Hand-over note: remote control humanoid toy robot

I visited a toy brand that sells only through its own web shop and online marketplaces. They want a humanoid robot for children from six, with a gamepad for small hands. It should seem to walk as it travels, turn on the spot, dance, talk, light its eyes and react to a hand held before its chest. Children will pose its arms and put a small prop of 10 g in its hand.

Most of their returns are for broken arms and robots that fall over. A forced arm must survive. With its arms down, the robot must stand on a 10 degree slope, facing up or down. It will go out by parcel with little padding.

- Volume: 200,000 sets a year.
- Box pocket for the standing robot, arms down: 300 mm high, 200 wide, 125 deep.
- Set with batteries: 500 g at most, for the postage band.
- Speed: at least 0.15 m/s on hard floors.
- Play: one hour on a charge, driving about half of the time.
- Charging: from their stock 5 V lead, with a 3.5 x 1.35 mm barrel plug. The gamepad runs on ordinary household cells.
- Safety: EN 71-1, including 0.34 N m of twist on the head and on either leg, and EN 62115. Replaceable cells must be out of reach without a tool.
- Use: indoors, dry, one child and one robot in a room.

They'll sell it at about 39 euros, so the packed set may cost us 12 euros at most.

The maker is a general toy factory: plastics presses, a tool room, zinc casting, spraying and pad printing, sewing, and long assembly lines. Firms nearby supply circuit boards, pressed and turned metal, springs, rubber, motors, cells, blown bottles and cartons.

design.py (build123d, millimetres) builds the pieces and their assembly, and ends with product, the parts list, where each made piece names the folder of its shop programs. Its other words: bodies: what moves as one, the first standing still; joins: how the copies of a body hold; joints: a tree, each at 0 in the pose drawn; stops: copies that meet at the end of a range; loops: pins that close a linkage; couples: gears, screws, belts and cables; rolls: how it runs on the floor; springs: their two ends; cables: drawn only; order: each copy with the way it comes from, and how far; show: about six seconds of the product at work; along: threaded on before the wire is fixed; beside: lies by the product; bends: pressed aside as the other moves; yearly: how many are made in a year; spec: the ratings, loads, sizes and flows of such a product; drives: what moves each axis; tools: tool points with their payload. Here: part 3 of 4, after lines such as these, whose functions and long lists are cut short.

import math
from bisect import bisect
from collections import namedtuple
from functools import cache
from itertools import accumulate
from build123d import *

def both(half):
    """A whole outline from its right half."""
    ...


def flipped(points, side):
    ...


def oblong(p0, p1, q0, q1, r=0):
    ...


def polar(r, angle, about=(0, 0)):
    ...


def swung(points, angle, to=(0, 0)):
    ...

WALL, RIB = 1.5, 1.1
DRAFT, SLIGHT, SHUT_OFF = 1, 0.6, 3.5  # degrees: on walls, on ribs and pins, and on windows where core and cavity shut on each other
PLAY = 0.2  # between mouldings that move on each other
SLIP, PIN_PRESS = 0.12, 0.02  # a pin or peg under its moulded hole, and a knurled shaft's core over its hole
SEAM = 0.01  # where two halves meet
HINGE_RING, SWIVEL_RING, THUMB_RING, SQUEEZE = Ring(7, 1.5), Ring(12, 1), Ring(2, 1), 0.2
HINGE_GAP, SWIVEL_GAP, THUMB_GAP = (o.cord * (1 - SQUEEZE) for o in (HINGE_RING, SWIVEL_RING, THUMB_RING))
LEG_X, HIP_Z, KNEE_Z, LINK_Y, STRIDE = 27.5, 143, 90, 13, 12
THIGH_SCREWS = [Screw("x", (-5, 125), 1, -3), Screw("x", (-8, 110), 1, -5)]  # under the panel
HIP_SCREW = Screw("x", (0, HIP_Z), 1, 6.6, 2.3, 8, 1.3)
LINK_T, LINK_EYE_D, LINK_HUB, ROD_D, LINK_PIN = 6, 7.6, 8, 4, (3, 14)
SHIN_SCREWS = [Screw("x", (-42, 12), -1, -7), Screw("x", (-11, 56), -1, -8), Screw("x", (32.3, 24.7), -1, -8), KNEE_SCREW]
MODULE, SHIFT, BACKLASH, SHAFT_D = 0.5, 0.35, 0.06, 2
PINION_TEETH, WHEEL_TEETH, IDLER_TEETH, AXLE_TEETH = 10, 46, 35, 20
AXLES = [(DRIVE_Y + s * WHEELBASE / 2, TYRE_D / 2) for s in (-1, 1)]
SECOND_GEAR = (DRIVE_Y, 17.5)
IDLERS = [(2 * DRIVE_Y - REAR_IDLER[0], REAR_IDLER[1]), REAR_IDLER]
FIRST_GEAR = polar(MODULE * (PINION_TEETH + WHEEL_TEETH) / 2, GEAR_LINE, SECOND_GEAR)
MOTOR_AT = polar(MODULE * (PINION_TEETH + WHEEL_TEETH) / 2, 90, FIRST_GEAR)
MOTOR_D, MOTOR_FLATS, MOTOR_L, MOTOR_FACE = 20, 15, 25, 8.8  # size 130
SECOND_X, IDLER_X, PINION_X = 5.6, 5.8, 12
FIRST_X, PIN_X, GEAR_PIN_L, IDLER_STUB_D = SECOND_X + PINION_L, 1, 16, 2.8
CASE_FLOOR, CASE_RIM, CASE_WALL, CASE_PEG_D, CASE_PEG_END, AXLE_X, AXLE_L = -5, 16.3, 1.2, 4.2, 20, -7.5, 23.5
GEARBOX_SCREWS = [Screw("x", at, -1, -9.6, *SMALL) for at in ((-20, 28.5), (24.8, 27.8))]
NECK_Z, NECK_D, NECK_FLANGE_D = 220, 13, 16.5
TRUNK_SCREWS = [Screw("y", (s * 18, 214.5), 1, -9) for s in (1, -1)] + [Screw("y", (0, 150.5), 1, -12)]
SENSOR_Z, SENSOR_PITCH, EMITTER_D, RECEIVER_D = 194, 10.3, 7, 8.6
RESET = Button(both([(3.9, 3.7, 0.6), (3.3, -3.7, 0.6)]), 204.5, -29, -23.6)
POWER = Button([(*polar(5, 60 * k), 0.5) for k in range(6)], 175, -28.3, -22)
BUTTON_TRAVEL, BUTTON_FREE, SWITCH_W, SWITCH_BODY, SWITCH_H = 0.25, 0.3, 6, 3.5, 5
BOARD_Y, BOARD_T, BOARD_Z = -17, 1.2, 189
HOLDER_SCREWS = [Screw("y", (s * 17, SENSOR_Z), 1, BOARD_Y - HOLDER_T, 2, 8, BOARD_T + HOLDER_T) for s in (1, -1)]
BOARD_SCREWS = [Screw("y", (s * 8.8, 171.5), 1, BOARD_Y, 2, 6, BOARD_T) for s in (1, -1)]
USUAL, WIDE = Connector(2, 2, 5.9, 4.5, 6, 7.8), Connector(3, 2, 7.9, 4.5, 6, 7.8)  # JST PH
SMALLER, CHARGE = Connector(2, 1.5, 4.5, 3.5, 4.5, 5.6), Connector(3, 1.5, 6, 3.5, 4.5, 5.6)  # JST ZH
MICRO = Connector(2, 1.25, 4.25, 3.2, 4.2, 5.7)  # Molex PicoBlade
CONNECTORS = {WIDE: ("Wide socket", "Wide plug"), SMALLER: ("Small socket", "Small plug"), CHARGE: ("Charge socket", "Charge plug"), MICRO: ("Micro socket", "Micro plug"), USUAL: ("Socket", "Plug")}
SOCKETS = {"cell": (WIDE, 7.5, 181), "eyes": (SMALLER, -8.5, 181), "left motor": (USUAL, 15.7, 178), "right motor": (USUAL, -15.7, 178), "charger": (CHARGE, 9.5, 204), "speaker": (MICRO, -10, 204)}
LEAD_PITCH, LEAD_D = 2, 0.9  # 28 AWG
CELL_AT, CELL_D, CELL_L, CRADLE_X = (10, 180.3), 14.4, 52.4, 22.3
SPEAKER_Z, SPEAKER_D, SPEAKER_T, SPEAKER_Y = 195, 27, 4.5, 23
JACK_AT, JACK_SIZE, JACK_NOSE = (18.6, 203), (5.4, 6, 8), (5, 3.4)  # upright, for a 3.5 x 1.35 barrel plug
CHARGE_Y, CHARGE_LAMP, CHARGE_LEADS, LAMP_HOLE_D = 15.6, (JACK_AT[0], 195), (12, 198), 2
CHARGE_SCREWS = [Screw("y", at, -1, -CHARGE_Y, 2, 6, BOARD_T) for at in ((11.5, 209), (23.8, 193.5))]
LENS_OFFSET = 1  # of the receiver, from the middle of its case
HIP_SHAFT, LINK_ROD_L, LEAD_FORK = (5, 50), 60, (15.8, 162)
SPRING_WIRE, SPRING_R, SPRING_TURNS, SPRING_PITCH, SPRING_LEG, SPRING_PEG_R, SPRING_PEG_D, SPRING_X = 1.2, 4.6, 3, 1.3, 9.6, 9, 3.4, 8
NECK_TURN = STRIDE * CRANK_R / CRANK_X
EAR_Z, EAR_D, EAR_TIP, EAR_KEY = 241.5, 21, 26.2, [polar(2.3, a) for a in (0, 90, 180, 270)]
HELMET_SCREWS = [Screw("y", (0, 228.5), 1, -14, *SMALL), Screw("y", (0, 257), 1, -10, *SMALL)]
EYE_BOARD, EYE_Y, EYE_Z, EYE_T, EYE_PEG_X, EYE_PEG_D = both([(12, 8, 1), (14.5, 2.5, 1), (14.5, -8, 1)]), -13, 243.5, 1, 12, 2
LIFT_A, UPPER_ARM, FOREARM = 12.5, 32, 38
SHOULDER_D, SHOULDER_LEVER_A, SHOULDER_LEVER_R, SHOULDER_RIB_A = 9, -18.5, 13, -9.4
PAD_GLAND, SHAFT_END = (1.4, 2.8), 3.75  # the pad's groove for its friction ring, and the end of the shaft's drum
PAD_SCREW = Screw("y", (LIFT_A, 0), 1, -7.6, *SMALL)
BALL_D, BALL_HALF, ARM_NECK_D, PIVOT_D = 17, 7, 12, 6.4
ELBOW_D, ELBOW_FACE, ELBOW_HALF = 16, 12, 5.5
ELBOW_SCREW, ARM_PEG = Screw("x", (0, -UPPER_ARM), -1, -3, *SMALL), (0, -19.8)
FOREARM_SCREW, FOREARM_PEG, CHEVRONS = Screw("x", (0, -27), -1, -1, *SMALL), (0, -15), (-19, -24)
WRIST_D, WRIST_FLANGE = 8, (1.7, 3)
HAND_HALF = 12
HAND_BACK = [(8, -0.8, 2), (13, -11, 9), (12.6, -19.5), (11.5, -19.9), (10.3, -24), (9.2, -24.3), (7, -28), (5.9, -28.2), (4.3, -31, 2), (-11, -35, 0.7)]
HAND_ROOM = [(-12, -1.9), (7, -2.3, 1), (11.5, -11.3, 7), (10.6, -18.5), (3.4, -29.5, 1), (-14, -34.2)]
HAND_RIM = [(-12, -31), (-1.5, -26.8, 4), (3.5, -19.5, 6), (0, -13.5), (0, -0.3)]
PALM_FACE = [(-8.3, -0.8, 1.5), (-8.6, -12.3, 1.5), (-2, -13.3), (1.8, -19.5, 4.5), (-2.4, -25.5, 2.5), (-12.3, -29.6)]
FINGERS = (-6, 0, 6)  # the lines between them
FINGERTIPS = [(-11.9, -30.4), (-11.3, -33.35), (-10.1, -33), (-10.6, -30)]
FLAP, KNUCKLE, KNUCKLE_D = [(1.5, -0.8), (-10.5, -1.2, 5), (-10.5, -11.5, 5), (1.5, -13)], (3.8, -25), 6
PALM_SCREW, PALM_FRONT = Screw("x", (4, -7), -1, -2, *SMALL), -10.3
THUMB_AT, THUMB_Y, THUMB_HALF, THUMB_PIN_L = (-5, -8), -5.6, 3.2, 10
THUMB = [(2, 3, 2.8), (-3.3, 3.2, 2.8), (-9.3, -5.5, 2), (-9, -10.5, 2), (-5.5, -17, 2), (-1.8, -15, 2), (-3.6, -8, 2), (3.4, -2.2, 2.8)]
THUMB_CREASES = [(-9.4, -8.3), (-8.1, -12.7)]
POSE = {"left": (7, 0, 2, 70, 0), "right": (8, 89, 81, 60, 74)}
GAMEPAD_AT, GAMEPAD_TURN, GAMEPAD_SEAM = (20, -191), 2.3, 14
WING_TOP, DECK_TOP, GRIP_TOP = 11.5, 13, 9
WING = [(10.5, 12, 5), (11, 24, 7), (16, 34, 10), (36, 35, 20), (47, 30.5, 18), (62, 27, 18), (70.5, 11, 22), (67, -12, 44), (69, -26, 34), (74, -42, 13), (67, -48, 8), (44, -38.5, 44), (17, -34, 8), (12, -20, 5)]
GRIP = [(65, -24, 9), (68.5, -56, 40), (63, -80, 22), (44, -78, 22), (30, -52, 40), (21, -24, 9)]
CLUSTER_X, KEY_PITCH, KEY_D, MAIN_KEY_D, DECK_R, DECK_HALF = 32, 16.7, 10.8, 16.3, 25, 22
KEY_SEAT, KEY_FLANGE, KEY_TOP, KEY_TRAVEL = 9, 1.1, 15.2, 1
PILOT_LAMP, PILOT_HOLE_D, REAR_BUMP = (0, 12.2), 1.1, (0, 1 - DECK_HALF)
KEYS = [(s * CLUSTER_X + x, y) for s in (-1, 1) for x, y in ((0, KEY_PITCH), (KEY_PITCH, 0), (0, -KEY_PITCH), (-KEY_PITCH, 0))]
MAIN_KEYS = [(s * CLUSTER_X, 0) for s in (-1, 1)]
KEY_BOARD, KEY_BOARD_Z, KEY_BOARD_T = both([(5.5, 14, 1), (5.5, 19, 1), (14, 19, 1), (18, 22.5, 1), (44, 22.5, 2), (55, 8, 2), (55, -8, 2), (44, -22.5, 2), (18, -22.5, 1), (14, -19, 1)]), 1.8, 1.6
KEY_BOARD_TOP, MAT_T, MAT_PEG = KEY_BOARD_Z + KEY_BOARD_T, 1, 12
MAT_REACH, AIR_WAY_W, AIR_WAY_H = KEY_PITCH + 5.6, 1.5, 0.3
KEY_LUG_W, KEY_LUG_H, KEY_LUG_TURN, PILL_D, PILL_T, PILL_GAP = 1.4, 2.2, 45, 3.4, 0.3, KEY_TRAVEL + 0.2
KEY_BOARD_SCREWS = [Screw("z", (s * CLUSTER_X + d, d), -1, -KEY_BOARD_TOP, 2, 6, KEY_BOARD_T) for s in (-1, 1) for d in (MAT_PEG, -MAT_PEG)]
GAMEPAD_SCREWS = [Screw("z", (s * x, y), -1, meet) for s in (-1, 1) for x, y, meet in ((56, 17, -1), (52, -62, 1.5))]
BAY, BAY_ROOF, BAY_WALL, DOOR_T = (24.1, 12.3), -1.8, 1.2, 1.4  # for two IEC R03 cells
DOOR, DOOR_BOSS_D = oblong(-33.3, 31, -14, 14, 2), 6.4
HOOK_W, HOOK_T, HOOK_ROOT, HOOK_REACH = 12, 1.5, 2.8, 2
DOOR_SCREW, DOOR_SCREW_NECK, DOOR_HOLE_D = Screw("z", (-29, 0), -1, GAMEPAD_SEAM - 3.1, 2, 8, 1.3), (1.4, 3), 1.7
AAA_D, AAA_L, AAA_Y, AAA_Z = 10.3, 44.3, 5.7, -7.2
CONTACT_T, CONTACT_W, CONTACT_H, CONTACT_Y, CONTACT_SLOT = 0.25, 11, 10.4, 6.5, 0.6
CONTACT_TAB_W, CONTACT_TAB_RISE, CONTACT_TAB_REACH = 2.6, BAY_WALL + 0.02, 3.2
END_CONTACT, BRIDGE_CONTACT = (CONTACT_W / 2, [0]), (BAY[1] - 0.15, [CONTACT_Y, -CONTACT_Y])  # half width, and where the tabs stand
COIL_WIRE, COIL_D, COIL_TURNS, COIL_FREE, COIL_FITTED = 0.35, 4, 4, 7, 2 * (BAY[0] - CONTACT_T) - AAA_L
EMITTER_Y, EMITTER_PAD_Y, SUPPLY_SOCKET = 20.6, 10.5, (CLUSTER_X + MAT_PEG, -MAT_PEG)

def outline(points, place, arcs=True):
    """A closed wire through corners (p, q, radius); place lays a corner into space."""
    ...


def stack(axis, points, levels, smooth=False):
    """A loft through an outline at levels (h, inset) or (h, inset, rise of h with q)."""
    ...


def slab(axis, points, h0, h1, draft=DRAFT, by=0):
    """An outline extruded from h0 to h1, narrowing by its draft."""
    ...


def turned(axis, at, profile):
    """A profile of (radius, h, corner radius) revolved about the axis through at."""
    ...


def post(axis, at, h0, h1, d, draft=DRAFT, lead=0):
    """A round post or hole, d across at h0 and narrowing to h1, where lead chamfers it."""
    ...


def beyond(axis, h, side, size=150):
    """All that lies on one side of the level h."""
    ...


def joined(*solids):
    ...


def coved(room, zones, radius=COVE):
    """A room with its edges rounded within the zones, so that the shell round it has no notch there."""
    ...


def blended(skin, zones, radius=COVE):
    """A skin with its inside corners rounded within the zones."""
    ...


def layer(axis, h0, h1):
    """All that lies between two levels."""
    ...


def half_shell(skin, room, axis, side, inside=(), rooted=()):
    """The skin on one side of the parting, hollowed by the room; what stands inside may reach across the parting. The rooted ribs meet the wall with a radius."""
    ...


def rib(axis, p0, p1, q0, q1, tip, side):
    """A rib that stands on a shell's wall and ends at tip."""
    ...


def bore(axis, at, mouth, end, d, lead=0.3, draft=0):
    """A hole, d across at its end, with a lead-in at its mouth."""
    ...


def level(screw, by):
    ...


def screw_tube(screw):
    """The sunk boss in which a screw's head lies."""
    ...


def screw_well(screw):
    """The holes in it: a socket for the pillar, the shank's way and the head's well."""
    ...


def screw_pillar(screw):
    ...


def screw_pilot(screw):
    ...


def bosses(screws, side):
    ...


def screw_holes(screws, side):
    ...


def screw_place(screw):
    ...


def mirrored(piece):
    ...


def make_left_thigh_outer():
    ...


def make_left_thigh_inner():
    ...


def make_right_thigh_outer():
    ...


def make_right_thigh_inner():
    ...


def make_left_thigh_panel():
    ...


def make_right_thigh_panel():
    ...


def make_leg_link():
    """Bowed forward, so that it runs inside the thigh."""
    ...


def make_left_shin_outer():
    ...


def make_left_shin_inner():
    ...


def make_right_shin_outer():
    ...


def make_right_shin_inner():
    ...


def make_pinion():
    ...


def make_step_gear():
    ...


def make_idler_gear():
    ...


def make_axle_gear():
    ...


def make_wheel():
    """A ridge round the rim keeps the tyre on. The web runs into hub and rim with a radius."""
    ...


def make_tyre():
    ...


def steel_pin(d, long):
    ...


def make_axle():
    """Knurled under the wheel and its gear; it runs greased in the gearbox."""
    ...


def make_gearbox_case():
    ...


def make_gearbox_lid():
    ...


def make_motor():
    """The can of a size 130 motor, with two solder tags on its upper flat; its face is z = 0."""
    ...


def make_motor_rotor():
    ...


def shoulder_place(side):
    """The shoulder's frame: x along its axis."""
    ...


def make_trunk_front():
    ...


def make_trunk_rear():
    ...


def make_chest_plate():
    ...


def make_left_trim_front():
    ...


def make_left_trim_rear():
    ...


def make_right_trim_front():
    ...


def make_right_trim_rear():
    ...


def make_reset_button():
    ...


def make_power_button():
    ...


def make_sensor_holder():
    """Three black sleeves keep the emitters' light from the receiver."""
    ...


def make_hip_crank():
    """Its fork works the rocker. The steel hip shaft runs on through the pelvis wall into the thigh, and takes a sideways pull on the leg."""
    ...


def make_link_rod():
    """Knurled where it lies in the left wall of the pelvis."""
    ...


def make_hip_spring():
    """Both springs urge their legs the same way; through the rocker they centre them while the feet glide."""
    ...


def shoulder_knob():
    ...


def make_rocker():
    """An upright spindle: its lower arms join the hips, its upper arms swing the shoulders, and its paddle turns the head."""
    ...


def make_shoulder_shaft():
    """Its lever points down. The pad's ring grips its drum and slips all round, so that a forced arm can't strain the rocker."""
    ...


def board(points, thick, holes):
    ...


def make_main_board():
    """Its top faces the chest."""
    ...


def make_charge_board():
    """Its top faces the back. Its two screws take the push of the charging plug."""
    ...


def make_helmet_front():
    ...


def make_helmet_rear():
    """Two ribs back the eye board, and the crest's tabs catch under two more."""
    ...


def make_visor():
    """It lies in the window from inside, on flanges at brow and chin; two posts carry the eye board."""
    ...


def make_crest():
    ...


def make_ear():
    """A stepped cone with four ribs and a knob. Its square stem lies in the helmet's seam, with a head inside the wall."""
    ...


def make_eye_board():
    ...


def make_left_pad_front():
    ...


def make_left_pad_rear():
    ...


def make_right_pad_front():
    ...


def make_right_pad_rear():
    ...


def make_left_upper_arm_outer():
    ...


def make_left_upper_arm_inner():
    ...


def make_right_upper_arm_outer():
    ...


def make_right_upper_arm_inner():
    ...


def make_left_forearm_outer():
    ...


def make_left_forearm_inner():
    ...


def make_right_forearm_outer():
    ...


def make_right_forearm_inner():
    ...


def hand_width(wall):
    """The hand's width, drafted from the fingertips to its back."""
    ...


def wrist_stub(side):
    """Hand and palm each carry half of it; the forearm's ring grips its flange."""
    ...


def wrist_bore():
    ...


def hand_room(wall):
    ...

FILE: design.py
@cache
def make_left_hand():
    back = slab("y", HAND_BACK + HAND_RIM, -20, 20, 0)
    skin = slab("y", [(14, -6), (14, -18.7), (12.1, -18.5), (12.35, -12, 8), (10.3, -6.5)], -20, 20, 0)
    grooves = [skin & slab("x", oblong(y - 0.7, y + 0.7, -20, -5), 15, 8, 3) for y in (-4, 0, 4)]
    grooves += [slab("y", [(4.4, -30.6), (-12, -34.8), (-12, -37), (4.4, -33)], y - 0.5, y + 0.5, 0) for y in FINGERS]
    knuckles = [turned("y", KNUCKLE, [(0, s * 11), (KNUCKLE_D / 2, s * 11), (KNUCKLE_D / 2, s * 12.2), (KNUCKLE_D / 2 - 0.5, s * 12.5), (1.3, s * 12.55), (1, s * 12.9), (0, s * 12.9)]) for s in (1, -1)]
    flap = slab("y", FLAP, -15, -9, 0) & slab("x", oblong(-HAND_HALF - 0.25, PALM_FRONT - 0.15, -20, 5), 2, -12, SLIGHT)
    room = coved(hand_room(WALL), [layer("y", 5 * s, 20 * s) & layer("x", -9, 20) for s in (1, -1)]).fuse(slab("y", HAND_ROOM, -20, 20, 0) & hand_width(WALL) & beyond("x", -9.5, -1))  # square at the palm's fingertips
    with BuildPart() as part:
        add((back & hand_width(0)).cut(room.cut(screw_pillar(PALM_SCREW))))
        add([wrist_stub(1), flap, *knuckles])
        add([screw_pilot(PALM_SCREW), wrist_bore(), *grooves], mode=Mode.SUBTRACT)
    return part.part


def make_right_hand():
    return mirrored(make_left_hand())


def palm_room(wall):
    return slab("x", oblong(PALM_FRONT, HAND_HALF - 0.4, -13.2, -0.3), 1, wall - 8.3, 3, wall - 0.05)


def thumb_slot():
    """Its two ends are the thumb's stops."""
    return slab("y", [(-1.2, -1.75), (-12, -2.05), (-12, -16), (-4.2, -16), (-4.2, -12.4), (-3.3, -11.65), (-1.2, -11.55)], THUMB_Y - THUMB_HALF - SEAM, THUMB_Y + THUMB_HALF + PLAY, 0)


def thumb_pin_hole():
    """Blind; the hand's flap shuts the pin in."""
    return post("y", THUMB_AT, -15, PALM_FRONT + THUMB_PIN_L + SLIP, SHAFT_D + SLIP, 0)


def thumb_ring_seat():
    (x, z), r = THUMB_AT, THUMB_RING.bore / 2 + THUMB_RING.cord + PLAY
    return slab("y", [(0, z - r - 0.1), (0, z + r + 0.1), (x - r, z + r, r), (x - r, z - r, r)], THUMB_Y, THUMB_Y + THUMB_HALF + THUMB_GAP, 0)


@cache
def make_left_palm():
    half = HAND_HALF - 0.4
    width = slab("x", [(PALM_FRONT, 1), (half, 1), (half, -40), (-half, -40), (-half, -14.5), (PALM_FRONT, -13.6)], 4, -14, 0.8, -0.05)
    cheek = rib("x", THUMB_Y + THUMB_HALF + PLAY, 1.2, -14, 0, -1.5, -1)
    (x0, z0), (x1, z1) = PALM_FACE[-2][:2], PALM_FACE[-1]
    vee = lambda y, x, z: outline([(y - 1, z + 0.3), (y, z - 0.35), (y + 1, z + 0.3)], lambda p, q: Vector(x, p, q))
    grooves = [Solid.make_loft([vee(y, x0 + 0.5, z0 + 0.7), vee(y, x1 - 0.5, z1 - 0.25)], ruled=True) for y in FINGERS]
    with BuildPart() as part:
        add((slab("y", HAND_RIM + PALM_FACE, -20, 20, 0) & width).cut(palm_room(WALL - 0.2).cut(cheek)))
        add([slab("y", FINGERTIPS, -15, 15, 0) & slab("x", oblong(WALL - HAND_HALF - 0.1, HAND_HALF - WALL + 0.1, -40, -20), -9, -13, 0), wrist_stub(-1), screw_tube(PALM_SCREW).cut(beyond("x", -7.6, -1))])
        add([screw_well(PALM_SCREW), wrist_bore(), thumb_slot(), thumb_ring_seat(), thumb_pin_hole(), *grooves], mode=Mode.SUBTRACT)
    return part.part


def make_right_palm():
    return mirrored(make_left_palm())


@cache
def make_left_thumb():
    with BuildPart() as part:
        add(stack("y", THUMB, [(THUMB_HALF, 0), (0.7 - THUMB_HALF, 0.1), (-THUMB_HALF, 0.6)]))
        add([slab("y", [(-3.6, -1.5, 0.5), (-7, -6, 0.5), (-6.8, -10.5, 0.4), (-5.3, -10.5, 0.4), (-5.5, -7.3, 0.5), (-1.8, -3.5, 0.5)], THUMB_HALF + 1, 1.6 - THUMB_HALF, DRAFT, -0.4),
             bore("y", (0, 0), THUMB_HALF, -5, SHAFT_D + SLIP, 0.1), *(post("y", at, -4, 4, 1.7) for at in THUMB_CREASES)], mode=Mode.SUBTRACT)
    return part.part


def make_right_thumb():
    return mirrored(make_left_thumb())


# ---------------------------------------------------------------- Gamepad
def cushion(points, side, high, round_by, wall):
    """Half of a body: its outline rounded over toward a flat face."""
    levels = [(side * ((high - wall + 1) * s / 0.988 - 1), wall + (round_by - wall) * (1 - c) + 0.3 * s) for c, s in (polar(1, 13.5 * k) for k in range(7))]
    return stack("z", points, levels, smooth=True)


def deck_outline():
    rim = [(*polar(DECK_R / math.cos(math.radians(22.5)), a, (CLUSTER_X, 0)), DECK_R) for a in (112.5, 67.5, 22.5, -22.5, -67.5, -112.5)]
    return both([(15, DECK_HALF, 8), *rim, (15, -DECK_HALF, 8)])


@cache
def gamepad_body(side, wall):
    """A deck for the keys between two wings, each of which ends in a grip."""
    top, wing, grip = (DECK_TOP, WING_TOP, GRIP_TOP) if side > 0 else (GAMEPAD_SEAM, GAMEPAD_SEAM - 1.5, GAMEPAD_SEAM - 3.5)
    half = [cushion(WING, side, wing, 5.5, wall), cushion(GRIP, side, grip, 8, wall)]
    at_seam = 1.2 + 1.2 * 0.7 / top
    parts = [stack("z", deck_outline(), [(-0.7 * side, wall - at_seam), (side * (top - 0.6 - wall), wall), (side * (top - wall), wall + 0.6)]), *half, *(h.mirror(Plane.YZ) for h in half)]
    if not wall:
        parts.append(turned("y", (0, 0), [(0, DECK_HALF), (4.4, DECK_HALF), (4.3, DECK_HALF + 2.5), (3.6, DECK_HALF + 3.6), (0, DECK_HALF + 3.6)]))
        if side < 0:
            parts.append(post("z", REAR_BUMP, 0.6, 2 - top, 7, 3))
    return joined(*parts)


def emitter_seat():
    """For a 5 mm lamp: its leads, its flange and its lens."""
    return turned("y", (0, 0), [(0, 17), (1.8, 17), (1.8, EMITTER_Y - 0.03), (3, EMITTER_Y - 0.03), (3, EMITTER_Y + 1.1), (2.58, EMITTER_Y + 1.1), (2.58, 28), (0, 28)])

def emitter_rib(side):
    return rib("z", -4.3, 4.3, EMITTER_Y - 1.2, EMITTER_Y - 0.03, SEAM, side)


def key_holes():
    return [(at, KEY_D + 0.3) for at in KEYS] + [(at, MAIN_KEY_D + 0.3) for at in MAIN_KEYS]


def key_lug(d, at=(0, 0), play=0):
    """It keeps a key from turning; with play it is the notch in the key's guide."""
    lug = oblong(d / 2 - 0.7, d / 2 + 0.6 + 5 * play, -KEY_LUG_W / 2 - play, KEY_LUG_W / 2 + play)
    return slab("z", swung(lug, KEY_LUG_TURN, at), KEY_SEAT - 0.5, KEY_SEAT + KEY_LUG_H + play)


def key_guides():
    """Rings under the deck, tied by webs; they meet it with a radius."""
    deck = DECK_TOP - WALL
    rings = [post("z", at, KEY_SEAT, DECK_TOP, d + 2, -DRAFT) for at, d in key_holes()]
    webs = [slab("z", swung(oblong(8, 11.6, -4, 4), a, at), KEY_SEAT + 0.3, DECK_TOP, -DRAFT) for at in MAIN_KEYS for a in (0, 90, 180, 270)]
    return blended(slab("z", oblong(-60, 60, -30, 30), deck, 15, 0).fuse(*rings, *webs), [layer("z", deck - 0.01, deck + 0.01)])


def make_gamepad_top():
    valley = lambda s: slab("y", flipped([(2.5, DECK_TOP + 0.1), (7.3, DECK_TOP - 0.4), (8.5, DECK_TOP + 0.1)], s), -30, 30, 0)
    with BuildPart() as part:
        add(half_shell(gamepad_body(1, 0), gamepad_body(1, WALL), "z", 1, [emitter_rib(1), key_guides()], bosses(GAMEPAD_SCREWS + KEY_BOARD_SCREWS, 1)))
        add(screw_holes(GAMEPAD_SCREWS + KEY_BOARD_SCREWS, 1) + [emitter_seat(), valley(1), valley(-1), post("z", PILOT_LAMP, 10, 14, PILOT_HOLE_D, 0)], mode=Mode.SUBTRACT)
        add([cut for at, d in key_holes() for cut in (post("z", at, KEY_SEAT - 1, 16, d, SLIGHT, 0), key_lug(d - 0.3, at, PLAY))], mode=Mode.SUBTRACT)
    return part.part


def bay_room(wall):
    """The cells' bay and the door's seat, seen from below; wall grows them."""
    floor = -GAMEPAD_SEAM
    bay = slab("z", oblong(-BAY[0], BAY[0], -BAY[1], BAY[1]), BAY_ROOF + wall, floor - 2, -SLIGHT, -wall)
    return [bay.fillet(BAY_WALL / 2 + wall, bay.faces().sort_by(Axis.Z)[-1].edges().sort_by(SortBy.LENGTH)[-2:]),
            slab("z", DOOR, floor + DOOR_T + wall, floor - 2.5, -DRAFT, -0.15 - wall), slab("z", oblong(-35.3, -28.8, -14.3, 14.3), floor + DOOR_T + wall, floor - 3, -DRAFT, -wall),
            post("z", DOOR_SCREW.at, level(DOOR_SCREW, -wall), floor - 1, DOOR_BOSS_D + 0.5 + 2 * wall, -DRAFT)]


def contact_slots():
    """Through the bay's roof, for the contacts' tabs."""
    slot = oblong(BAY[0] - 0.7, BAY[0] + 0.3, -CONTACT_TAB_W / 2 - 0.3, CONTACT_TAB_W / 2 + 0.3)
    return [slab("z", swung(flipped(slot, a), 0, (0, b * CONTACT_Y)), BAY_ROOF - 0.5, 1, 0) for a in (1, -1) for b in (1, -1)]


def make_gamepad_bottom():
    (long, wide), floor = BAY, -GAMEPAD_SEAM
    face = long - CONTACT_SLOT - RIB
    guides = [slab("z", oblong(*sorted((a * face, a * (face + RIB))), *sorted((b * (wide - 1), b * (wide + 1)))), floor + DOOR_T + 0.3, 0, -SLIGHT) for a in (1, -1) for b in (1, -1)]
    guides.append(slab("z", oblong(face, long + 1, -0.5, 0.5), floor + DOOR_T + 0.3, 0, -SLIGHT))
    inside = [emitter_rib(-1), *bay_room(BAY_WALL), post("z", DOOR_SCREW.at, floor + 2, level(DOOR_SCREW, DOOR_SCREW.floor - DOOR_SCREW.length - 2), 4.5)]
    with BuildPart() as part:
        add(half_shell(gamepad_body(-1, 0), gamepad_body(-1, WALL), "z", -1, inside, bosses(GAMEPAD_SCREWS, -1)))
        add(joined(*bay_room(0)).cut(*guides), mode=Mode.SUBTRACT)
        add(screw_holes(GAMEPAD_SCREWS, -1) + contact_slots() + [emitter_seat(), screw_pilot(DOOR_SCREW), door_slot()], mode=Mode.SUBTRACT)
    return part.part


def door_slot():
    """A window from inside, down to the ledge behind which the door hooks."""
    end, half = DOOR[1][0], HOOK_W / 2 + 0.3
    return slab("z", oblong(end - HOOK_ROOT - HOOK_REACH - 0.6, end + HOOK_REACH + 0.4, -half, half), DOOR_T - GAMEPAD_SEAM - 0.1, -9.8, 0)


def make_battery_door():
    """The screw's thread is wider than its hole here, so that the screw stays in the door."""
    floor, end = -GAMEPAD_SEAM, DOOR[1][0]
    top = floor + DOOR_T
    hook = [(end - HOOK_ROOT, top - 0.5), (end - HOOK_ROOT + 1, top + HOOK_T), (end + HOOK_REACH - 0.1, top + HOOK_T), (end + HOOK_REACH, top + 0.3), (end + 1.2, top - 0.05), (end - 0.3, top - 0.05), (end - 0.3, top - 0.5)]
    with BuildPart() as part:
        add([slab("z", DOOR, top, floor), post("z", DOOR_SCREW.at, floor + 1, level(DOOR_SCREW, 0), DOOR_BOSS_D), slab("y", hook, -HOOK_W / 2, HOOK_W / 2, 0)])
        add([post("z", DOOR_SCREW.at, floor, floor + 4, DOOR_HOLE_D, 0), post("z", DOOR_SCREW.at, level(DOOR_SCREW, DOOR_SCREW.floor), floor - 1, 4.1, -DRAFT)], mode=Mode.SUBTRACT)
    return part.part


def key(d):
    """A cup with a flange under the deck, a ring round its domed face, and a stem that lies on the mat."""
    r, low = d / 2 - 0.08, KEY_SEAT - KEY_FLANGE
    with BuildPart() as part:
        add(turned("z", (0, 0), [(0, low), (1.3, low), (1.4, KEY_TOP - 1.8), (r - 1.2, KEY_TOP - 1.8), (r - 1.1, low), (r + 0.9, low), (r + 0.9, KEY_SEAT), (r, KEY_SEAT), (r - 0.08, KEY_TOP - 0.3, 0.7),
                                 (r - 1.3, KEY_TOP - 0.3), (r - 1.6, KEY_TOP - 0.7), (r * 0.45, KEY_TOP, 6), (0, KEY_TOP)]))
        add(key_lug(d))
    return part.part


def make_key():
    return key(KEY_D)


def make_main_key():
    return key(MAIN_KEY_D)


def mat_domes():
    return [(0, 0), *(polar(KEY_PITCH, a) for a in (0, 90, 180, 270))]


def dome_room(at, wall):
    top = KEY_SEAT - KEY_FLANGE - KEY_BOARD_TOP + 0.2
    return turned("z", at, [(0, -1), (3.9 + wall, -1), (3.9 + wall, MAT_T - 0.3), (2.5 + wall, top - 1.4 + wall), (0, top - 1.4 + wall)])


def air_ways():
    """Two channels cross the mat's underside, so that every dome breathes to its edge"""
    return [slab("z", swung(oblong(-MAT_REACH - 1, MAT_REACH + 1, -AIR_WAY_W / 2, AIR_WAY_W / 2), a), AIR_WAY_H, -1, -SHUT_OFF) for a in (0, 90)]


def make_key_mat():
    """Five domes, drawn 0.2 into their keys; the stub in each is moulded onto a carbon pill. Its holes take two pillars and clear a socket's pins."""
    top = KEY_SEAT - KEY_FLANGE - KEY_BOARD_TOP + 0.2
    corners = [c for a in (0, 90, 180, 270) for c in swung([(MAT_REACH, -5.6, 4), (MAT_REACH, 5.6, 4), (16, 16, 3)], a)]
    with BuildPart() as part:
        add([slab("z", corners, 0, MAT_T, 0), *(turned("z", at, [(0, 0.5), (4.7, 0.5), (4.6, MAT_T), (3.1, top - 1.1), (2.6, top - 0.9), (2.5, top), (0, top)]) for at in mat_domes())])
        add([dome_room(at, 0).cut(post("z", at, top, PILL_GAP + PILL_T, PILL_D + 0.3)) for at in mat_domes()] + [post("z", at, -1, 2, 4.1, 0) for at in both([(MAT_PEG, MAT_PEG), (MAT_PEG, -MAT_PEG)])], mode=Mode.SUBTRACT)
        add(air_ways(), mode=Mode.SUBTRACT)
    return part.part


def make_key_board():
    return board(KEY_BOARD, KEY_BOARD_T, [s.at for s in KEY_BOARD_SCREWS])


def blank_tab(x):
    """A tab as it is stamped, straight, from its right root to its left."""
    half, tip = CONTACT_TAB_W / 2, CONTACT_H + CONTACT_TAB_RISE + CONTACT_TAB_REACH + (0.75 * math.pi - 2) * CONTACT_T
    return [(x + half, CONTACT_H, 0.3), (x + half, tip, 0.5), (x - half, tip, 0.5), (x - half, CONTACT_H, 0.3)]


def contact_outline(half, tabs):
    return [(half, 0, 0.5), (half, CONTACT_H, 0.5), *(corner for x in tabs for corner in blank_tab(x)), (-half, CONTACT_H, 0.5), (-half, 0, 0.5)]


def contact(half, tabs):
    """Its tabs pass through the bay's roof, and are bent over on it."""
    t, y, wide = CONTACT_T, CONTACT_H + CONTACT_TAB_RISE, CONTACT_TAB_W / 2
    bent = [(y - 1, 0), (y, 0, t), (y, -CONTACT_TAB_REACH), (y + t, -CONTACT_TAB_REACH), (y + t, t, 2 * t), (y - 1, t)]
    with BuildPart() as part:
        add(slab("z", contact_outline(half, tabs), 0, t, 0).cut(beyond("y", y - 0.6, 1)))
        add([slab("x", bent, x - wide, x + wide, 0) for x in tabs])
    return part.part


def make_end_contact():
    return contact(*END_CONTACT)


def make_bridge_contact():
    return contact(*BRIDGE_CONTACT)


def make_contact_spring():
    """It presses on a cell's minus end with about 3 N, whatever the cell's length."""
    with BuildPart() as part:
        with BuildSketch():
            Circle(COIL_D / 2)
            Circle(COIL_D / 2 - COIL_WIRE, mode=Mode.SUBTRACT)
        extrude(amount=COIL_FITTED)
    return part.part


# ---------------------------------------------------------------- Bought parts, modelled simply
def revolved(profile):
    with BuildPart() as part:
        add(turned("z", (0, 0), profile))
    return part.part


def make_o_ring(size):
    with BuildPart() as part:
        Torus((size.bore + size.cord) / 2, size.cord / 2)
    return part.part


def make_screw(d, long, neck=None):
    """A neck (diameter, length) makes it captive."""
    shank = [(d / 2, -neck[1] - 0.3), (neck[0] / 2, -neck[1]), (neck[0] / 2, 0)] if neck else [(d / 2, 0)]
    return revolved([(0, -long), (0.1 * d, -long), (d / 2, 0.8 * d - long), *shank, (0.95 * d, 0), (0.95 * d, 0.48 * d), (0.64 * d, 0.83 * d), (0, 0.83 * d)])


def make_carbon_pill():
    return revolved(oblong(0, PILL_D / 2, 0, PILL_T))


def make_emitter(legs):
    with BuildPart() as part:
        add(turned("z", (0, 0), [(0, 0), (2.9, 0), (2.9, 1), (2.5, 1), (2.5, 8.6, 2.4), (0, 8.6)]))
        if legs:
            Box(3, 0.5, legs, align=(Align.CENTER, Align.CENTER, Align.MAX))
    return part.part


def make_receiver():
    """It looks up from the board; its lens is the origin."""
    with BuildPart() as part:
        with Locations((0, -LENS_OFFSET)):
            Box(4, 5, 2.6, align=(Align.CENTER, Align.CENTER, Align.MIN))
        add(turned("z", (0, 0), [(0, 2), (1.45, 2), (1.45, 4, 1.3), (0, 4)]))
    return part.part


def make_switch():
    with BuildPart() as part:
        Box(SWITCH_W, SWITCH_W, SWITCH_BODY, align=(Align.CENTER, Align.CENTER, Align.MIN))
        add(post("z", (0, 0), 0.8, 5, 3.56, 0), mode=Mode.SUBTRACT)
    return part.part


def make_switch_plunger():
    return revolved(oblong(0, 1.75, 0.8 + BUTTON_TRAVEL, SWITCH_H))


def make_socket(kind):
    """An upright shroud with its keying slot."""
    x, y = kind.long / 2, kind.deep / 2
    with BuildPart() as part:
        Box(kind.long, kind.deep, kind.high, align=(Align.CENTER, Align.CENTER, Align.MIN))
        add([slab("z", oblong(0.5 - x, x - 0.5, 0.5 - y, y - 0.5), 1.5, kind.high + 1, 0), slab("z", oblong(-0.6, 0.6, 0, y + 1), 2.5, kind.high + 1, 0)], mode=Mode.SUBTRACT)
    return part.part


def make_plug(kind):
    x, y = kind.long / 2 - 0.05, kind.deep / 2
    with BuildPart() as part:
        add([slab("z", oblong(0.43 - x, x - 0.43, 0.5 - y, y - 0.5), 1.5, kind.high, 0), slab("z", oblong(-x, x, -y, y), kind.high, kind.mated, 0), slab("z", oblong(-0.5, 0.5, 0, y - 0.05), 3, kind.high, 0)])
    return part.part


def make_cell():
    return revolved([(0, -CELL_L / 2), (CELL_D / 2, -CELL_L / 2, 0.6), (CELL_D / 2, CELL_L / 2, 0.6), (0, CELL_L / 2)])


def make_aaa_cell():
    r = AAA_D / 2
    return revolved([(0, 0), (r - 0.4, 0), (r, 0.5), (r, 42.6), (r - 0.4, 43.1), (1.85, 43.1), (1.85, AAA_L), (0, AAA_L)])


def make_speaker():
    r = SPEAKER_D / 2
    return revolved([(0, 0.8), (r - 1.5, 0.4), (r - 1.5, 0), (r, 0), (r, 2.2), (9, 3), (7, 3), (7, SPEAKER_T), (0, SPEAKER_T)])


def make_jack():
    """It stands on z = 0."""
    top = JACK_SIZE[2]
    with BuildPart() as part:
        Box(*JACK_SIZE, align=(Align.CENTER, Align.CENTER, Align.MIN))
        add(post("z", (0, 0), top - 1, top + JACK_NOSE[1], JACK_NOSE[0], 0))
        add([post("z", (0, 0), top + 5, top + 2, 3.8, 0), turned("z", (0, 0), oblong(0.65, 1.9, top - 5.5, top + 3))], mode=Mode.SUBTRACT)
    return part.part


def make_charge_lamp():
    return revolved([(0, 0), (1.9, 0), (1.9, 1), (1.5, 1), (1.5, 5.2, 1.4), (0, 5.2)])


# ---------------------------------------------------------------- Where the pieces stand
SIDES = {"left": 1, "right": -1}
LEGS = {name: Pos(side * LEG_X, 0, 0) for name, side in SIDES.items()}
HALF_TURNS = [Rot(0, 0, 90 - 90 * side) for side in SIDES.values()]
GAMEPAD = Pos(*GAMEPAD_AT, GAMEPAD_SEAM) * Rot(0, 0, GAMEPAD_TURN)
Arm = namedtuple("Arm", "shaft pad upper fore hand thumb")


def arm_places(name):
    side, (swing, lift, elbow, wrist, thumb) = SIDES[name], POSE[name]
    pad = shoulder_place(side) * Rot(-swing, 0, 0)
    upper = pad * Pos(side * LIFT_A, 0, 0) * Rot(0, -side * lift, 0)
    fore = upper * Pos(0, 0, -UPPER_ARM) * Rot(-elbow, 0, 0)
    hand = fore * Pos(0, 0, -FOREARM) * Rot(0, 0, side * wrist)
    return Arm(shoulder_place(side) * Rot(0, 0, 90 - 90 * side), pad, upper, fore, hand, hand * Pos(side * THUMB_AT[0], THUMB_Y, THUMB_AT[1]) * Rot(0, side * thumb, 0))


ARMS = {name: arm_places(name) for name in SIDES}
LEFT, RIGHT = ARMS.values()


def across(x, at, turn=0):
    """A piece whose axis lies across the robot, from x on."""
    return Plane((x, *at), x_dir=(0, *polar(1, turn)), z_dir=(1, 0, 0)).location


def facing(x, y, z, way=-1):
    """A piece whose axis points forward, or backward if way is 1."""
    return Plane((x, y, z), x_dir=(1, 0, 0), z_dir=(0, way, 0)).location


def meshed(turn, at, teeth, mate_at, mate_teeth):
    """How far a gear's mate is turned, so that their teeth interlock."""
    line = math.degrees(math.atan2(mate_at[1] - at[1], mate_at[0] - at[0]))
    return line + 180 - 180 / mate_teeth - (turn - line) * teeth / mate_teeth


FIRST_TURN = meshed(0, SECOND_GEAR, WHEEL_TEETH, FIRST_GEAR, PINION_TEETH)
IDLER_TURNS = [meshed(0, SECOND_GEAR, PINION_TEETH, at, IDLER_TEETH) for at in IDLERS]
AXLE_TURNS = [meshed(turn, at, IDLER_TEETH, axle, AXLE_TEETH) for turn, at, axle in zip(IDLER_TURNS, IDLERS, AXLES)]
PINION_TURN = meshed(FIRST_TURN, FIRST_GEAR, WHEEL_TEETH, MOTOR_AT, PINION_TEETH)
SWITCH_PLACES = [facing(0, BOARD_Y, button.z) for button in (RESET, POWER)]
SOCKET_PLACES = {kind: [facing(x, BOARD_Y + BOARD_T, z, 1) for own, x, z in SOCKETS.values() if own == kind] for kind in CONNECTORS}
SOCKET_PLACES[USUAL].append(GAMEPAD * Pos(*SUPPLY_SOCKET, KEY_BOARD_Z) * Rot(180, 0, 0))


def in_feet(*places):
    return [leg * place for leg in LEGS.values() for place in places]


def handed(screw, side):
    """The screw of a mirrored piece."""
    return screw if side > 0 else screw._replace(side=-screw.side) if screw.axis == "x" else screw._replace(at=(-screw.at[0], screw.at[1]))


def screw_sets():
    """What each set of screws closes, the frame that it stands in, and its screws."""
    sets = {"board": (Pos(), HOLDER_SCREWS + BOARD_SCREWS), "charge board": (Pos(), CHARGE_SCREWS), "trunk": (Pos(), TRUNK_SCREWS), "head": (Pos(), HELMET_SCREWS),
            "key board": (GAMEPAD, KEY_BOARD_SCREWS), "gamepad": (GAMEPAD, GAMEPAD_SCREWS)}
    for name, side in SIDES.items():
        leg, arm = LEGS[name], ARMS[name]
        sets[f"{name} gearbox"] = leg, GEARBOX_SCREWS
        for what, frame, screws in (("thigh", leg, THIGH_SCREWS), ("hip", leg, [HIP_SCREW]), ("shin", leg, SHIN_SCREWS), ("pad", arm.pad, [PAD_SCREW]),
                                    ("upper arm", arm.upper, [ELBOW_SCREW]), ("forearm", arm.fore, [FOREARM_SCREW]), ("hand", arm.hand, [PALM_SCREW])):
            sets[f"{name} {what}"] = frame, [handed(s, side) for s in screws]
    return sets


SCREWS = [(what, (s.d, s.length), frame * screw_place(s)) for what, (frame, screws) in screw_sets().items() for s in screws]


def ring_places(name):
    """The friction rings of one arm: at swing and wrist, at lift and elbow, and at the thumb."""
    side, arm = SIDES[name], ARMS[name]
    return {SWIVEL_RING: [arm.pad * across(side * (sum(PAD_GLAND) / 2 + 0.05), (0, 0)), arm.fore * Pos(0, 0, (sum(WRIST_FLANGE) + SLIP) / 2 - FOREARM)],
            HINGE_RING: [arm.pad * facing(side * LIFT_A, BALL_HALF + HINGE_GAP / 2, 0), arm.upper * across(-side * (ELBOW_HALF + HINGE_GAP / 2), (0, -UPPER_ARM))],
            THUMB_RING: [arm.thumb * facing(0, THUMB_HALF + THUMB_GAP / 2, 0)]}


def ring_copies(size):
    return each([place for name in SIDES for place in ring_places(name)[size]], make_o_ring(size))


def screw_copies(*size):
    screw = make_screw(*size)
    return [place * screw for _, own, place in SCREWS if own == size]


def each(places, piece):
    return [place * piece for place in places]


if __name__ == "__main__":
    assembly = Compound(children=[
        Pos() * make_trunk_front(),  # Trunk front-1
        Pos() * make_trunk_rear(),  # Trunk rear-1
        Pos() * make_chest_plate(),  # Chest plate-1
        Pos() * make_left_trim_front(),  # Left trim front-1
        Pos() * make_left_trim_rear(),  # Left trim rear-1
        Pos() * make_right_trim_front(),  # Right trim front-1
        Pos() * make_right_trim_rear(),  # Right trim rear-1
        Pos() * make_reset_button(),  # Reset button-1
        Pos() * make_power_button(),  # Power button-1
        Pos() * make_sensor_holder(),  # Sensor holder-1
        facing(0, BOARD_Y + BOARD_T, BOARD_Z) * make_main_board(),  # Main board-1
        *each(SWITCH_PLACES, make_switch()),  # Switch
        *each(SWITCH_PLACES, make_switch_plunger()),  # Switch plunger
        *each([facing(s * SENSOR_PITCH, BOARD_Y, SENSOR_Z) for s in (1, -1)], make_emitter(0)),  # Chest emitter
        facing(0, BOARD_Y, SENSOR_Z) * make_receiver(),  # Receiver-1
        *each(SOCKET_PLACES[USUAL], make_socket(USUAL)),  # Socket
        *each(SOCKET_PLACES[USUAL], make_plug(USUAL)),  # Plug
        *each(SOCKET_PLACES[WIDE], make_socket(WIDE)),  # Wide socket
        *each(SOCKET_PLACES[WIDE], make_plug(WIDE)),  # Wide plug
        *each(SOCKET_PLACES[SMALLER], make_socket(SMALLER)),  # Small socket
        *each(SOCKET_PLACES[SMALLER], make_plug(SMALLER)),  # Small plug
        *each(SOCKET_PLACES[CHARGE], make_socket(CHARGE)),  # Charge socket
        *each(SOCKET_PLACES[CHARGE], make_plug(CHARGE)),  # Charge plug
        *each(SOCKET_PLACES[MICRO], make_socket(MICRO)),  # Micro socket
        *each(SOCKET_PLACES[MICRO], make_plug(MICRO)),  # Micro plug
        across(0, CELL_AT) * make_cell(),  # Lithium cell-1
        facing(0, SPEAKER_Y, SPEAKER_Z) * make_speaker(),  # Speaker-1
        facing(JACK_AT[0], CHARGE_Y - BOARD_T, JACK_AT[1], 1) * make_charge_board(),  # Charge board-1
        facing(JACK_AT[0], CHARGE_Y, JACK_AT[1], 1) * make_jack(),  # Charging jack-1
        facing(CHARGE_LAMP[0], CHARGE_Y, CHARGE_LAMP[1], 1) * make_charge_lamp(),  # Charge lamp-1
        across(-HIP_SHAFT[1] / 2, (0, HIP_Z)) * steel_pin(*HIP_SHAFT),  # Hip shaft-1
        across(-LINK_ROD_L / 2, (LINK_Y, HIP_Z)) * make_link_rod(),  # Link rod-1
        *each(HALF_TURNS, make_hip_crank()),  # Hip crank
        *each([Pos(s * SPRING_X, 0, HIP_Z) for s in (1, -1)], make_hip_spring()),  # Hip spring
        Pos() * make_rocker(),  # Rocker-1
        Pos() * make_helmet_front(),  # Helmet front-1
        Pos() * make_helmet_rear(),  # Helmet rear-1
        Pos() * make_visor(),  # Visor-1
        Pos() * make_crest(),  # Crest-1
        *each([Pos(0, 0, EAR_Z) * turn for turn in HALF_TURNS], make_ear()),  # Ear
        facing(0, EYE_Y + EYE_T, EYE_Z) * make_eye_board(),  # Eye board-1
        *each([LEFT.shaft, RIGHT.shaft], make_shoulder_shaft()),  # Shoulder shaft
        LEFT.pad * make_left_pad_front(),  # Left pad front-1
        LEFT.pad * make_left_pad_rear(),  # Left pad rear-1
        LEFT.upper * make_left_upper_arm_outer(),  # Left upper arm outer-1
        LEFT.upper * make_left_upper_arm_inner(),  # Left upper arm inner-1
        LEFT.fore * make_left_forearm_outer(),  # Left forearm outer-1
        LEFT.fore * make_left_forearm_inner(),  # Left forearm inner-1
        LEFT.hand * make_left_hand(),  # Left hand-1
        LEFT.hand * make_left_palm(),  # Left palm-1
        LEFT.thumb * make_left_thumb(),  # Left thumb-1
        RIGHT.pad * make_right_pad_front(),  # Right pad front-1
        RIGHT.pad * make_right_pad_rear(),  # Right pad rear-1
        RIGHT.upper * make_right_upper_arm_outer(),  # Right upper arm outer-1
        RIGHT.upper * make_right_upper_arm_inner(),  # Right upper arm inner-1
        RIGHT.fore * make_right_forearm_outer(),  # Right forearm outer-1
        RIGHT.fore * make_right_forearm_inner(),  # Right forearm inner-1
        RIGHT.hand * make_right_hand(),  # Right hand-1
        RIGHT.hand * make_right_palm(),  # Right palm-1
        RIGHT.thumb * make_right_thumb(),  # Right thumb-1
        *each([arm.thumb * facing(0, PALM_FRONT - THUMB_Y, 0, 1) for arm in ARMS.values()], steel_pin(SHAFT_D, THUMB_PIN_L)),  # Thumb pin
        *ring_copies(SWIVEL_RING),  # Swivel ring
        *ring_copies(HINGE_RING),  # Hinge ring
        *ring_copies(THUMB_RING),  # Thumb ring
        LEGS["left"] * make_left_thigh_outer(),  # Left thigh outer-1
        LEGS["left"] * make_left_thigh_inner(),  # Left thigh inner-1
        LEGS["left"] * make_left_thigh_panel(),  # Left thigh panel-1
        LEGS["left"] * make_left_shin_outer(),  # Left shin outer-1
        LEGS["left"] * make_left_shin_inner(),  # Left shin inner-1
        LEGS["right"] * make_right_thigh_outer(),  # Right thigh outer-1
        LEGS["right"] * make_right_thigh_inner(),  # Right thigh inner-1
        LEGS["right"] * make_right_thigh_panel(),  # Right thigh panel-1
        LEGS["right"] * make_right_shin_outer(),  # Right shin outer-1
        LEGS["right"] * make_right_shin_inner(),  # Right shin inner-1
        *each(LEGS.values(), make_leg_link()),  # Leg link
        *each(in_feet(across(-LINK_PIN[1] / 2, (LINK_Y, KNEE_Z))), steel_pin(*LINK_PIN)),  # Link pin
        *each(LEGS.values(), make_gearbox_case()),  # Gearbox case
        *each(LEGS.values(), make_gearbox_lid()),  # Gearbox lid
        *each(in_feet(across(MOTOR_FACE, MOTOR_AT)), make_motor()),  # Motor
        *each(in_feet(across(MOTOR_FACE, MOTOR_AT)), make_motor_rotor()),  # Motor rotor
        *each(in_feet(across(PINION_X, MOTOR_AT, PINION_TURN)), make_pinion()),  # Pinion
        *each(in_feet(across(FIRST_X, FIRST_GEAR, FIRST_TURN), across(SECOND_X, SECOND_GEAR)), make_step_gear()),  # Step gear
        *each(in_feet(*(across(PIN_X, at) for at in (FIRST_GEAR, SECOND_GEAR))), steel_pin(SHAFT_D, GEAR_PIN_L)),  # Gear pin
        *each(in_feet(*(across(IDLER_X, at, turn) for at, turn in zip(IDLERS, IDLER_TURNS))), make_idler_gear()),  # Idler gear
        *each(in_feet(*(across(IDLER_X, at, turn) for at, turn in zip(AXLES, AXLE_TURNS))), make_axle_gear()),  # Axle gear
        *each(in_feet(*(across(AXLE_X, at) for at in AXLES)), make_axle()),  # Axle
        *each(in_feet(*(across(0, at) for at in AXLES)), make_wheel()),  # Wheel
        *each(in_feet(*(across(0, at) for at in AXLES)), make_tyre()),  # Tyre
        GAMEPAD * make_gamepad_top(),  # Gamepad top-1
        GAMEPAD * make_gamepad_bottom(),  # Gamepad bottom-1
        GAMEPAD * make_battery_door(),  # Battery door-1
        *each([GAMEPAD * Pos(*at) for at in KEYS], make_key()),  # Key
        *each([GAMEPAD * Pos(*at) for at in MAIN_KEYS], make_main_key()),  # Main key
        *each([GAMEPAD * Pos(*at, KEY_BOARD_TOP) for at in MAIN_KEYS], make_key_mat()),  # Key mat
        *each([GAMEPAD * Pos(*at, KEY_BOARD_TOP) * Pos(*dome, PILL_GAP) for at in MAIN_KEYS for dome in mat_domes()], make_carbon_pill()),  # Carbon pill
        GAMEPAD * Pos(0, 0, KEY_BOARD_Z) * make_key_board(),  # Key board-1
        GAMEPAD * facing(0, EMITTER_Y, 0, 1) * make_emitter(4),  # Gamepad emitter-1
        *each([GAMEPAD * Rot(0, 0, 180) * across(-BAY[0], (s * CONTACT_Y, BAY_ROOF - CONTACT_H)) for s in (-1, 1)], make_end_contact()),  # End contact
        GAMEPAD * across(-BAY[0], (0, BAY_ROOF - CONTACT_H)) * make_bridge_contact(),  # Bridge contact-1
        *each([GAMEPAD * turn * across(CONTACT_T - BAY[0], (AAA_Y, AAA_Z)) for turn in HALF_TURNS], make_contact_spring()),  # Contact spring
        *each([GAMEPAD * turn * across(BAY[0] - CONTACT_T - AAA_L, (AAA_Y, AAA_Z)) for turn in HALF_TURNS], make_aaa_cell()),  # AAA cell
        GAMEPAD * screw_place(DOOR_SCREW) * make_screw(DOOR_SCREW.d, DOOR_SCREW.length, DOOR_SCREW_NECK),  # Door screw-1
        *screw_copies(2.3, 8),  # Screw 2.3x8
        *screw_copies(2, 8),  # Screw 2x8
        *screw_copies(2, 6),  # Screw 2x6
    ])


# ---------------------------------------------------------------- The product
X, Y, Z = Vector(1, 0, 0), Vector(0, 1, 0), Vector(0, 0, 1)
WHITE, BLUE, BLACK = "white plastic", "#1446c8 plastic", "black plastic"
MADE = [  # material, finish, pieces; a * stands for a left and a right one
    ("ABS", WHITE, "Trunk front, Trunk rear, Helmet front, Helmet rear, * upper arm outer, * upper arm inner, * forearm outer, * forearm inner, * hand, * thigh outer, * thigh inner, "
                   "* shin outer, * shin inner, Gearbox case, Gearbox lid, Gamepad top, Gamepad bottom, Battery door"),
    ("ABS", BLUE, "Crest, Ear, Reset button, Power button, * trim front, * trim rear, * pad front, * pad rear, * palm, * thumb, * thigh panel"),
    ("ABS", BLACK, "Sensor holder, Leg link, Wheel, Key, Main key"),
    ("ABS", "#b9bcc2 paint", "Chest plate"),
    ("PC", "#0c0c10 plastic", "Visor"),
    ("acetal (POM)", WHITE, "Hip crank, Rocker, Shoulder shaft, Pinion, Step gear, Idler gear, Axle gear"),
    ("TPE", "black rubber", "Tyre"),
    ("silicone", "grey rubber", "Key mat"),
    ("cold-heading steel C10C", "nickel", "Axle, Link rod"),
    ("stainless steel 304", "stainless steel", "Hip spring"),
    ("phosphor bronze", "nickel", "End contact, Bridge contact"),
    ("spring steel", "nickel", "Contact spring"),
    ("FR4", "green plastic", "Main board, Charge board, Eye board, Key board"),
]
MOTOR, SWITCH = "brushed DC motor size 130, 3.7 V, 8000 rpm at 0.3 A, with knurled shaft and suppression capacitor", "tactile switch 6 x 6 x 5, 12 V 50 mA"

BOUGHT = {  # what it is, material, finish, grams
    "Motor": (MOTOR, "steel DC01", "zinc steel", 11),
    "Motor rotor": (MOTOR, "copper", "copper", 5),
    "Switch": (SWITCH, "PA6", BLACK, 0.2),
    "Switch plunger": (SWITCH, "PA6", BLACK, 0.05),
    "Chest emitter": ("infrared LED 5 mm, 940 nm, 1.3 V 20 mA", "acrylic", "#14141c plastic", 0.3),
    "Receiver": ("infrared receiver module IRM-H638T, top-looking, 38 kHz, 2.7 to 5.5 V", "acrylic", BLACK, 0.1),
    "Socket": ("JST PH socket B2B-PH-K, 2 A", "PA6", WHITE, 0.2),
    "Plug": ("JST PH plug PHR-2, 2 A", "PA6", WHITE, 0.1),
    "Wide socket": ("JST PH socket B3B-PH-K, 2 A", "PA6", WHITE, 0.25),
    "Wide plug": ("JST PH plug PHR-3, 2 A", "PA6", WHITE, 0.15),
    "Small socket": ("JST ZH socket B2B-ZR, 1 A", "PA6", WHITE, 0.1),
    "Small plug": ("JST ZH plug ZHR-2, 1 A", "PA6", WHITE, 0.05),
    "Charge socket": ("JST ZH socket B3B-ZR, 1 A", "PA6", WHITE, 0.12),
    "Charge plug": ("JST ZH plug ZHR-3, 1 A", "PA6", WHITE, 0.07),
    "Micro socket": ("Molex PicoBlade socket 53047-0210, 1 A", "PA6", WHITE, 0.1),
    "Micro plug": ("Molex PicoBlade plug 51021-0200, 1 A", "PA6", WHITE, 0.05),
    "Lithium cell": ("lithium-ion cell 14500, 3.7 V 600 mAh, with protection board and thermistor 10 k on three leads", "steel DC01", "#3c78d2 plastic", 18),
    "Speaker": ("speaker 27 mm, 8 ohm 0.5 W", "ABS", BLACK, 4),
    "Charging jack": ("DC jack 3.5 x 1.35, upright with solder pins, 5 V 1 A", "PA6", BLACK, 0.6),
    "Charge lamp": ("red LED 3 mm, 2 V 20 mA", "acrylic", "#c0281e plastic", 0.1),
    "Carbon pill": (f"conductive carbon pill for keypads {PILL_D} x {PILL_T}, under 100 ohm", "silicone", "black rubber", 0.01),
    "Door screw": ("captive tapping screw 2 x 8 with necked shank", "cold-heading steel C10C", "nickel", 0.25),
}
STANDARD = {**{name: f"ISO2338 {d}x{long}" for name, (d, long) in (("Hip shaft", HIP_SHAFT), ("Link pin", LINK_PIN), ("Thumb pin", (SHAFT_D, THUMB_PIN_L)), ("Gear pin", (SHAFT_D, GEAR_PIN_L)))},
            **{f"{name} ring": f"ORING {size.bore}x{size.cord}" for name, size in (("Swivel", SWIVEL_RING), ("Hinge", HINGE_RING), ("Thumb", THUMB_RING))},
            "AAA cell": "CELL AAA", "Gamepad emitter": "LED 5", **{f"Screw {d}x{long}": f"TAPPING {d}x{long}" for _, (d, long), _ in SCREWS}}
pieces = {name: {"folder": name.lower().replace(" ", "_"), "material": material, "finish": finish}
          for material, finish, names in MADE for entry in names.split(", ") for name in (entry.replace("*", "Left"), entry.replace("*", "Right"))}
pieces |= {name: dict(zip(("bought", "material", "finish", "grams"), row)) for name, row in BOUGHT.items()} | {name: {"bought": what} for name, what in STANDARD.items()}
pieces["End contact"]["set"] = pieces["Bridge contact"]["set"] = True
pieces["Door screw"]["threads"] = [{"male": True, "d": DOOR_SCREW.d, "pitch": -0.9, "from": [0, 0, -DOOR_SCREW_NECK[1]], "to": [0, 0, -DOOR_SCREW.length]}]
pieces["Gamepad emitter"]["finish"] = "clear"


def screws_of(*sets):
    return [f"Screw {size[0]}x{size[1]}-{sum(s[1] == size for s in SCREWS[:k + 1])}" for k, (what, size, _) in enumerate(SCREWS) if what in sets]


def copies(piece, *numbers):
    return [f"{piece}-{n}" for n in numbers]


def way(frame, direction):
    return (frame * Pos(direction)).position - frame.position


def point(frame, *at):
    return (frame * Pos(*at)).position


def hinge(name, on, moves, at, axis, **more):
    return {"name": name, "type": "hinge", "on": on, "moves": moves, "at": Vector(at), "axis": axis, **more}


def put(what, side=None, travel=60):
    return {"put": [what] if isinstance(what, str) else what} | ({"from": side, "travel": travel} if side else {})


def group(name, *steps):
    return {"group": name, "steps": list(steps)}


def leads(colours, *through):
    """Leads side by side, through (body, point, heading, the way from the middle to the first lead)."""
    return [{"d": LEAD_D, "finish": f"{colour} plastic", "through": [[on, Vector(at) + Vector(apart) * (1 - 2 * k / (len(colours) - 1)), Vector(heading).normalized()] for on, at, heading, apart in through]}
            for k, colour in enumerate(colours)]


def plug_end(name):
    kind, x, z = SOCKETS[name]
    return "trunk", (x, BOARD_Y + BOARD_T + kind.mated, z), -Y, X * (kind.pitch * (kind.ways - 1) / 2)


def upper_loop(name, apart):
    """The slack of the leads to an upper socket, folded under the neck."""
    _, x, z = SOCKETS[name]
    fold = [((9.5, 6), Z), ((5, 11.4), -Y), ((-7, 11.4), -Y), ((-10, 8.6), -Z), ((-7, 5.8), Y), ((-1.5, 5.8), Y), ((1.5, 2.9), -Z), ((-1.5, 0), -Y)]
    return [*(("trunk", (x, y, z + up), heading, X * apart) for (y, up), heading in fold), plug_end(name)]


# The rocker ties the hips to each other, to the shoulders and to the head. Its knobs run in forks, whose ratios are taken as constant
NECK_RATIO = -NECK_TURN / STRIDE
SHOULDER_RATIO = shoulder_knob().X / SHOULDER_LEVER_R
bodies = {"trunk": [], "head": ["Rocker-1", "Helmet front-1", "Helmet rear-1", "Visor-1", "Crest-1", *copies("Ear", 1, 2), "Eye board-1", *screws_of("head")]}
joints, stops, loops, couples, springs, drives, wheels, cables, bends, limb_steps, leg_steps, arm_steps = ([] for _ in range(12))
joins = [["Chest plate-1", "Trunk front-1", "glue"], ["Link rod-1", "Trunk rear-1", "press"], ["Speaker-1", "Trunk rear-1", "glue"],
         ["Crest-1", "Helmet rear-1", "snap"], ["Visor-1", "Helmet front-1", "glue"]]
TRIMS = {half: [f"{name.title()} trim {half}-1" for name in SIDES] for half in ("front", "rear")}
joins += [[trim, f"Trunk {half}-1", "glue"] for half, trims in TRIMS.items() for trim in trims]
ON_BOARD = [*copies("Switch", 1, 2), *copies("Chest emitter", 1, 2), "Receiver-1"]
ON_CHARGE_BOARD = ["Charging jack-1", "Charge lamp-1"]
(*SOCKET_COPIES, SUPPLY_SOCKET_COPY), (*PLUG_COPIES, SUPPLY_PLUG_COPY) = zip(*((f"{socket}-{n + 1}", f"{plug}-{n + 1}") for kind, (socket, plug) in CONNECTORS.items() for n in range(len(SOCKET_PLACES[kind]))))
joins += [[part, "Main board-1", "solder"] for part in ON_BOARD + SOCKET_COPIES] + [[plug, socket, "press"] for plug, socket in zip(PLUG_COPIES, SOCKET_COPIES)]
joins += [[part, "Charge board-1", "solder"] for part in ON_CHARGE_BOARD] + [[SUPPLY_SOCKET_COPY, "Key board-1", "solder"], [SUPPLY_PLUG_COPY, SUPPLY_SOCKET_COPY, "press"]]
joints.append(hinge("neck", "trunk", "head", (0, 0, NECK_Z), Z, range=[-NECK_TURN, NECK_TURN]))
stops += [{"joint": "neck", "at": s * NECK_TURN, "between": ["Helmet front-1", "Trunk front-1"]} for s in (1, -1)]
couples += [{"follows": "neck", "drive": "left hip", "ratio": NECK_RATIO, "between": ["Rocker-1", "Hip crank-1"]},
            {"follows": "right hip", "drive": "neck", "ratio": -1 / NECK_RATIO, "between": ["Hip crank-2", "Rocker-1"]}]
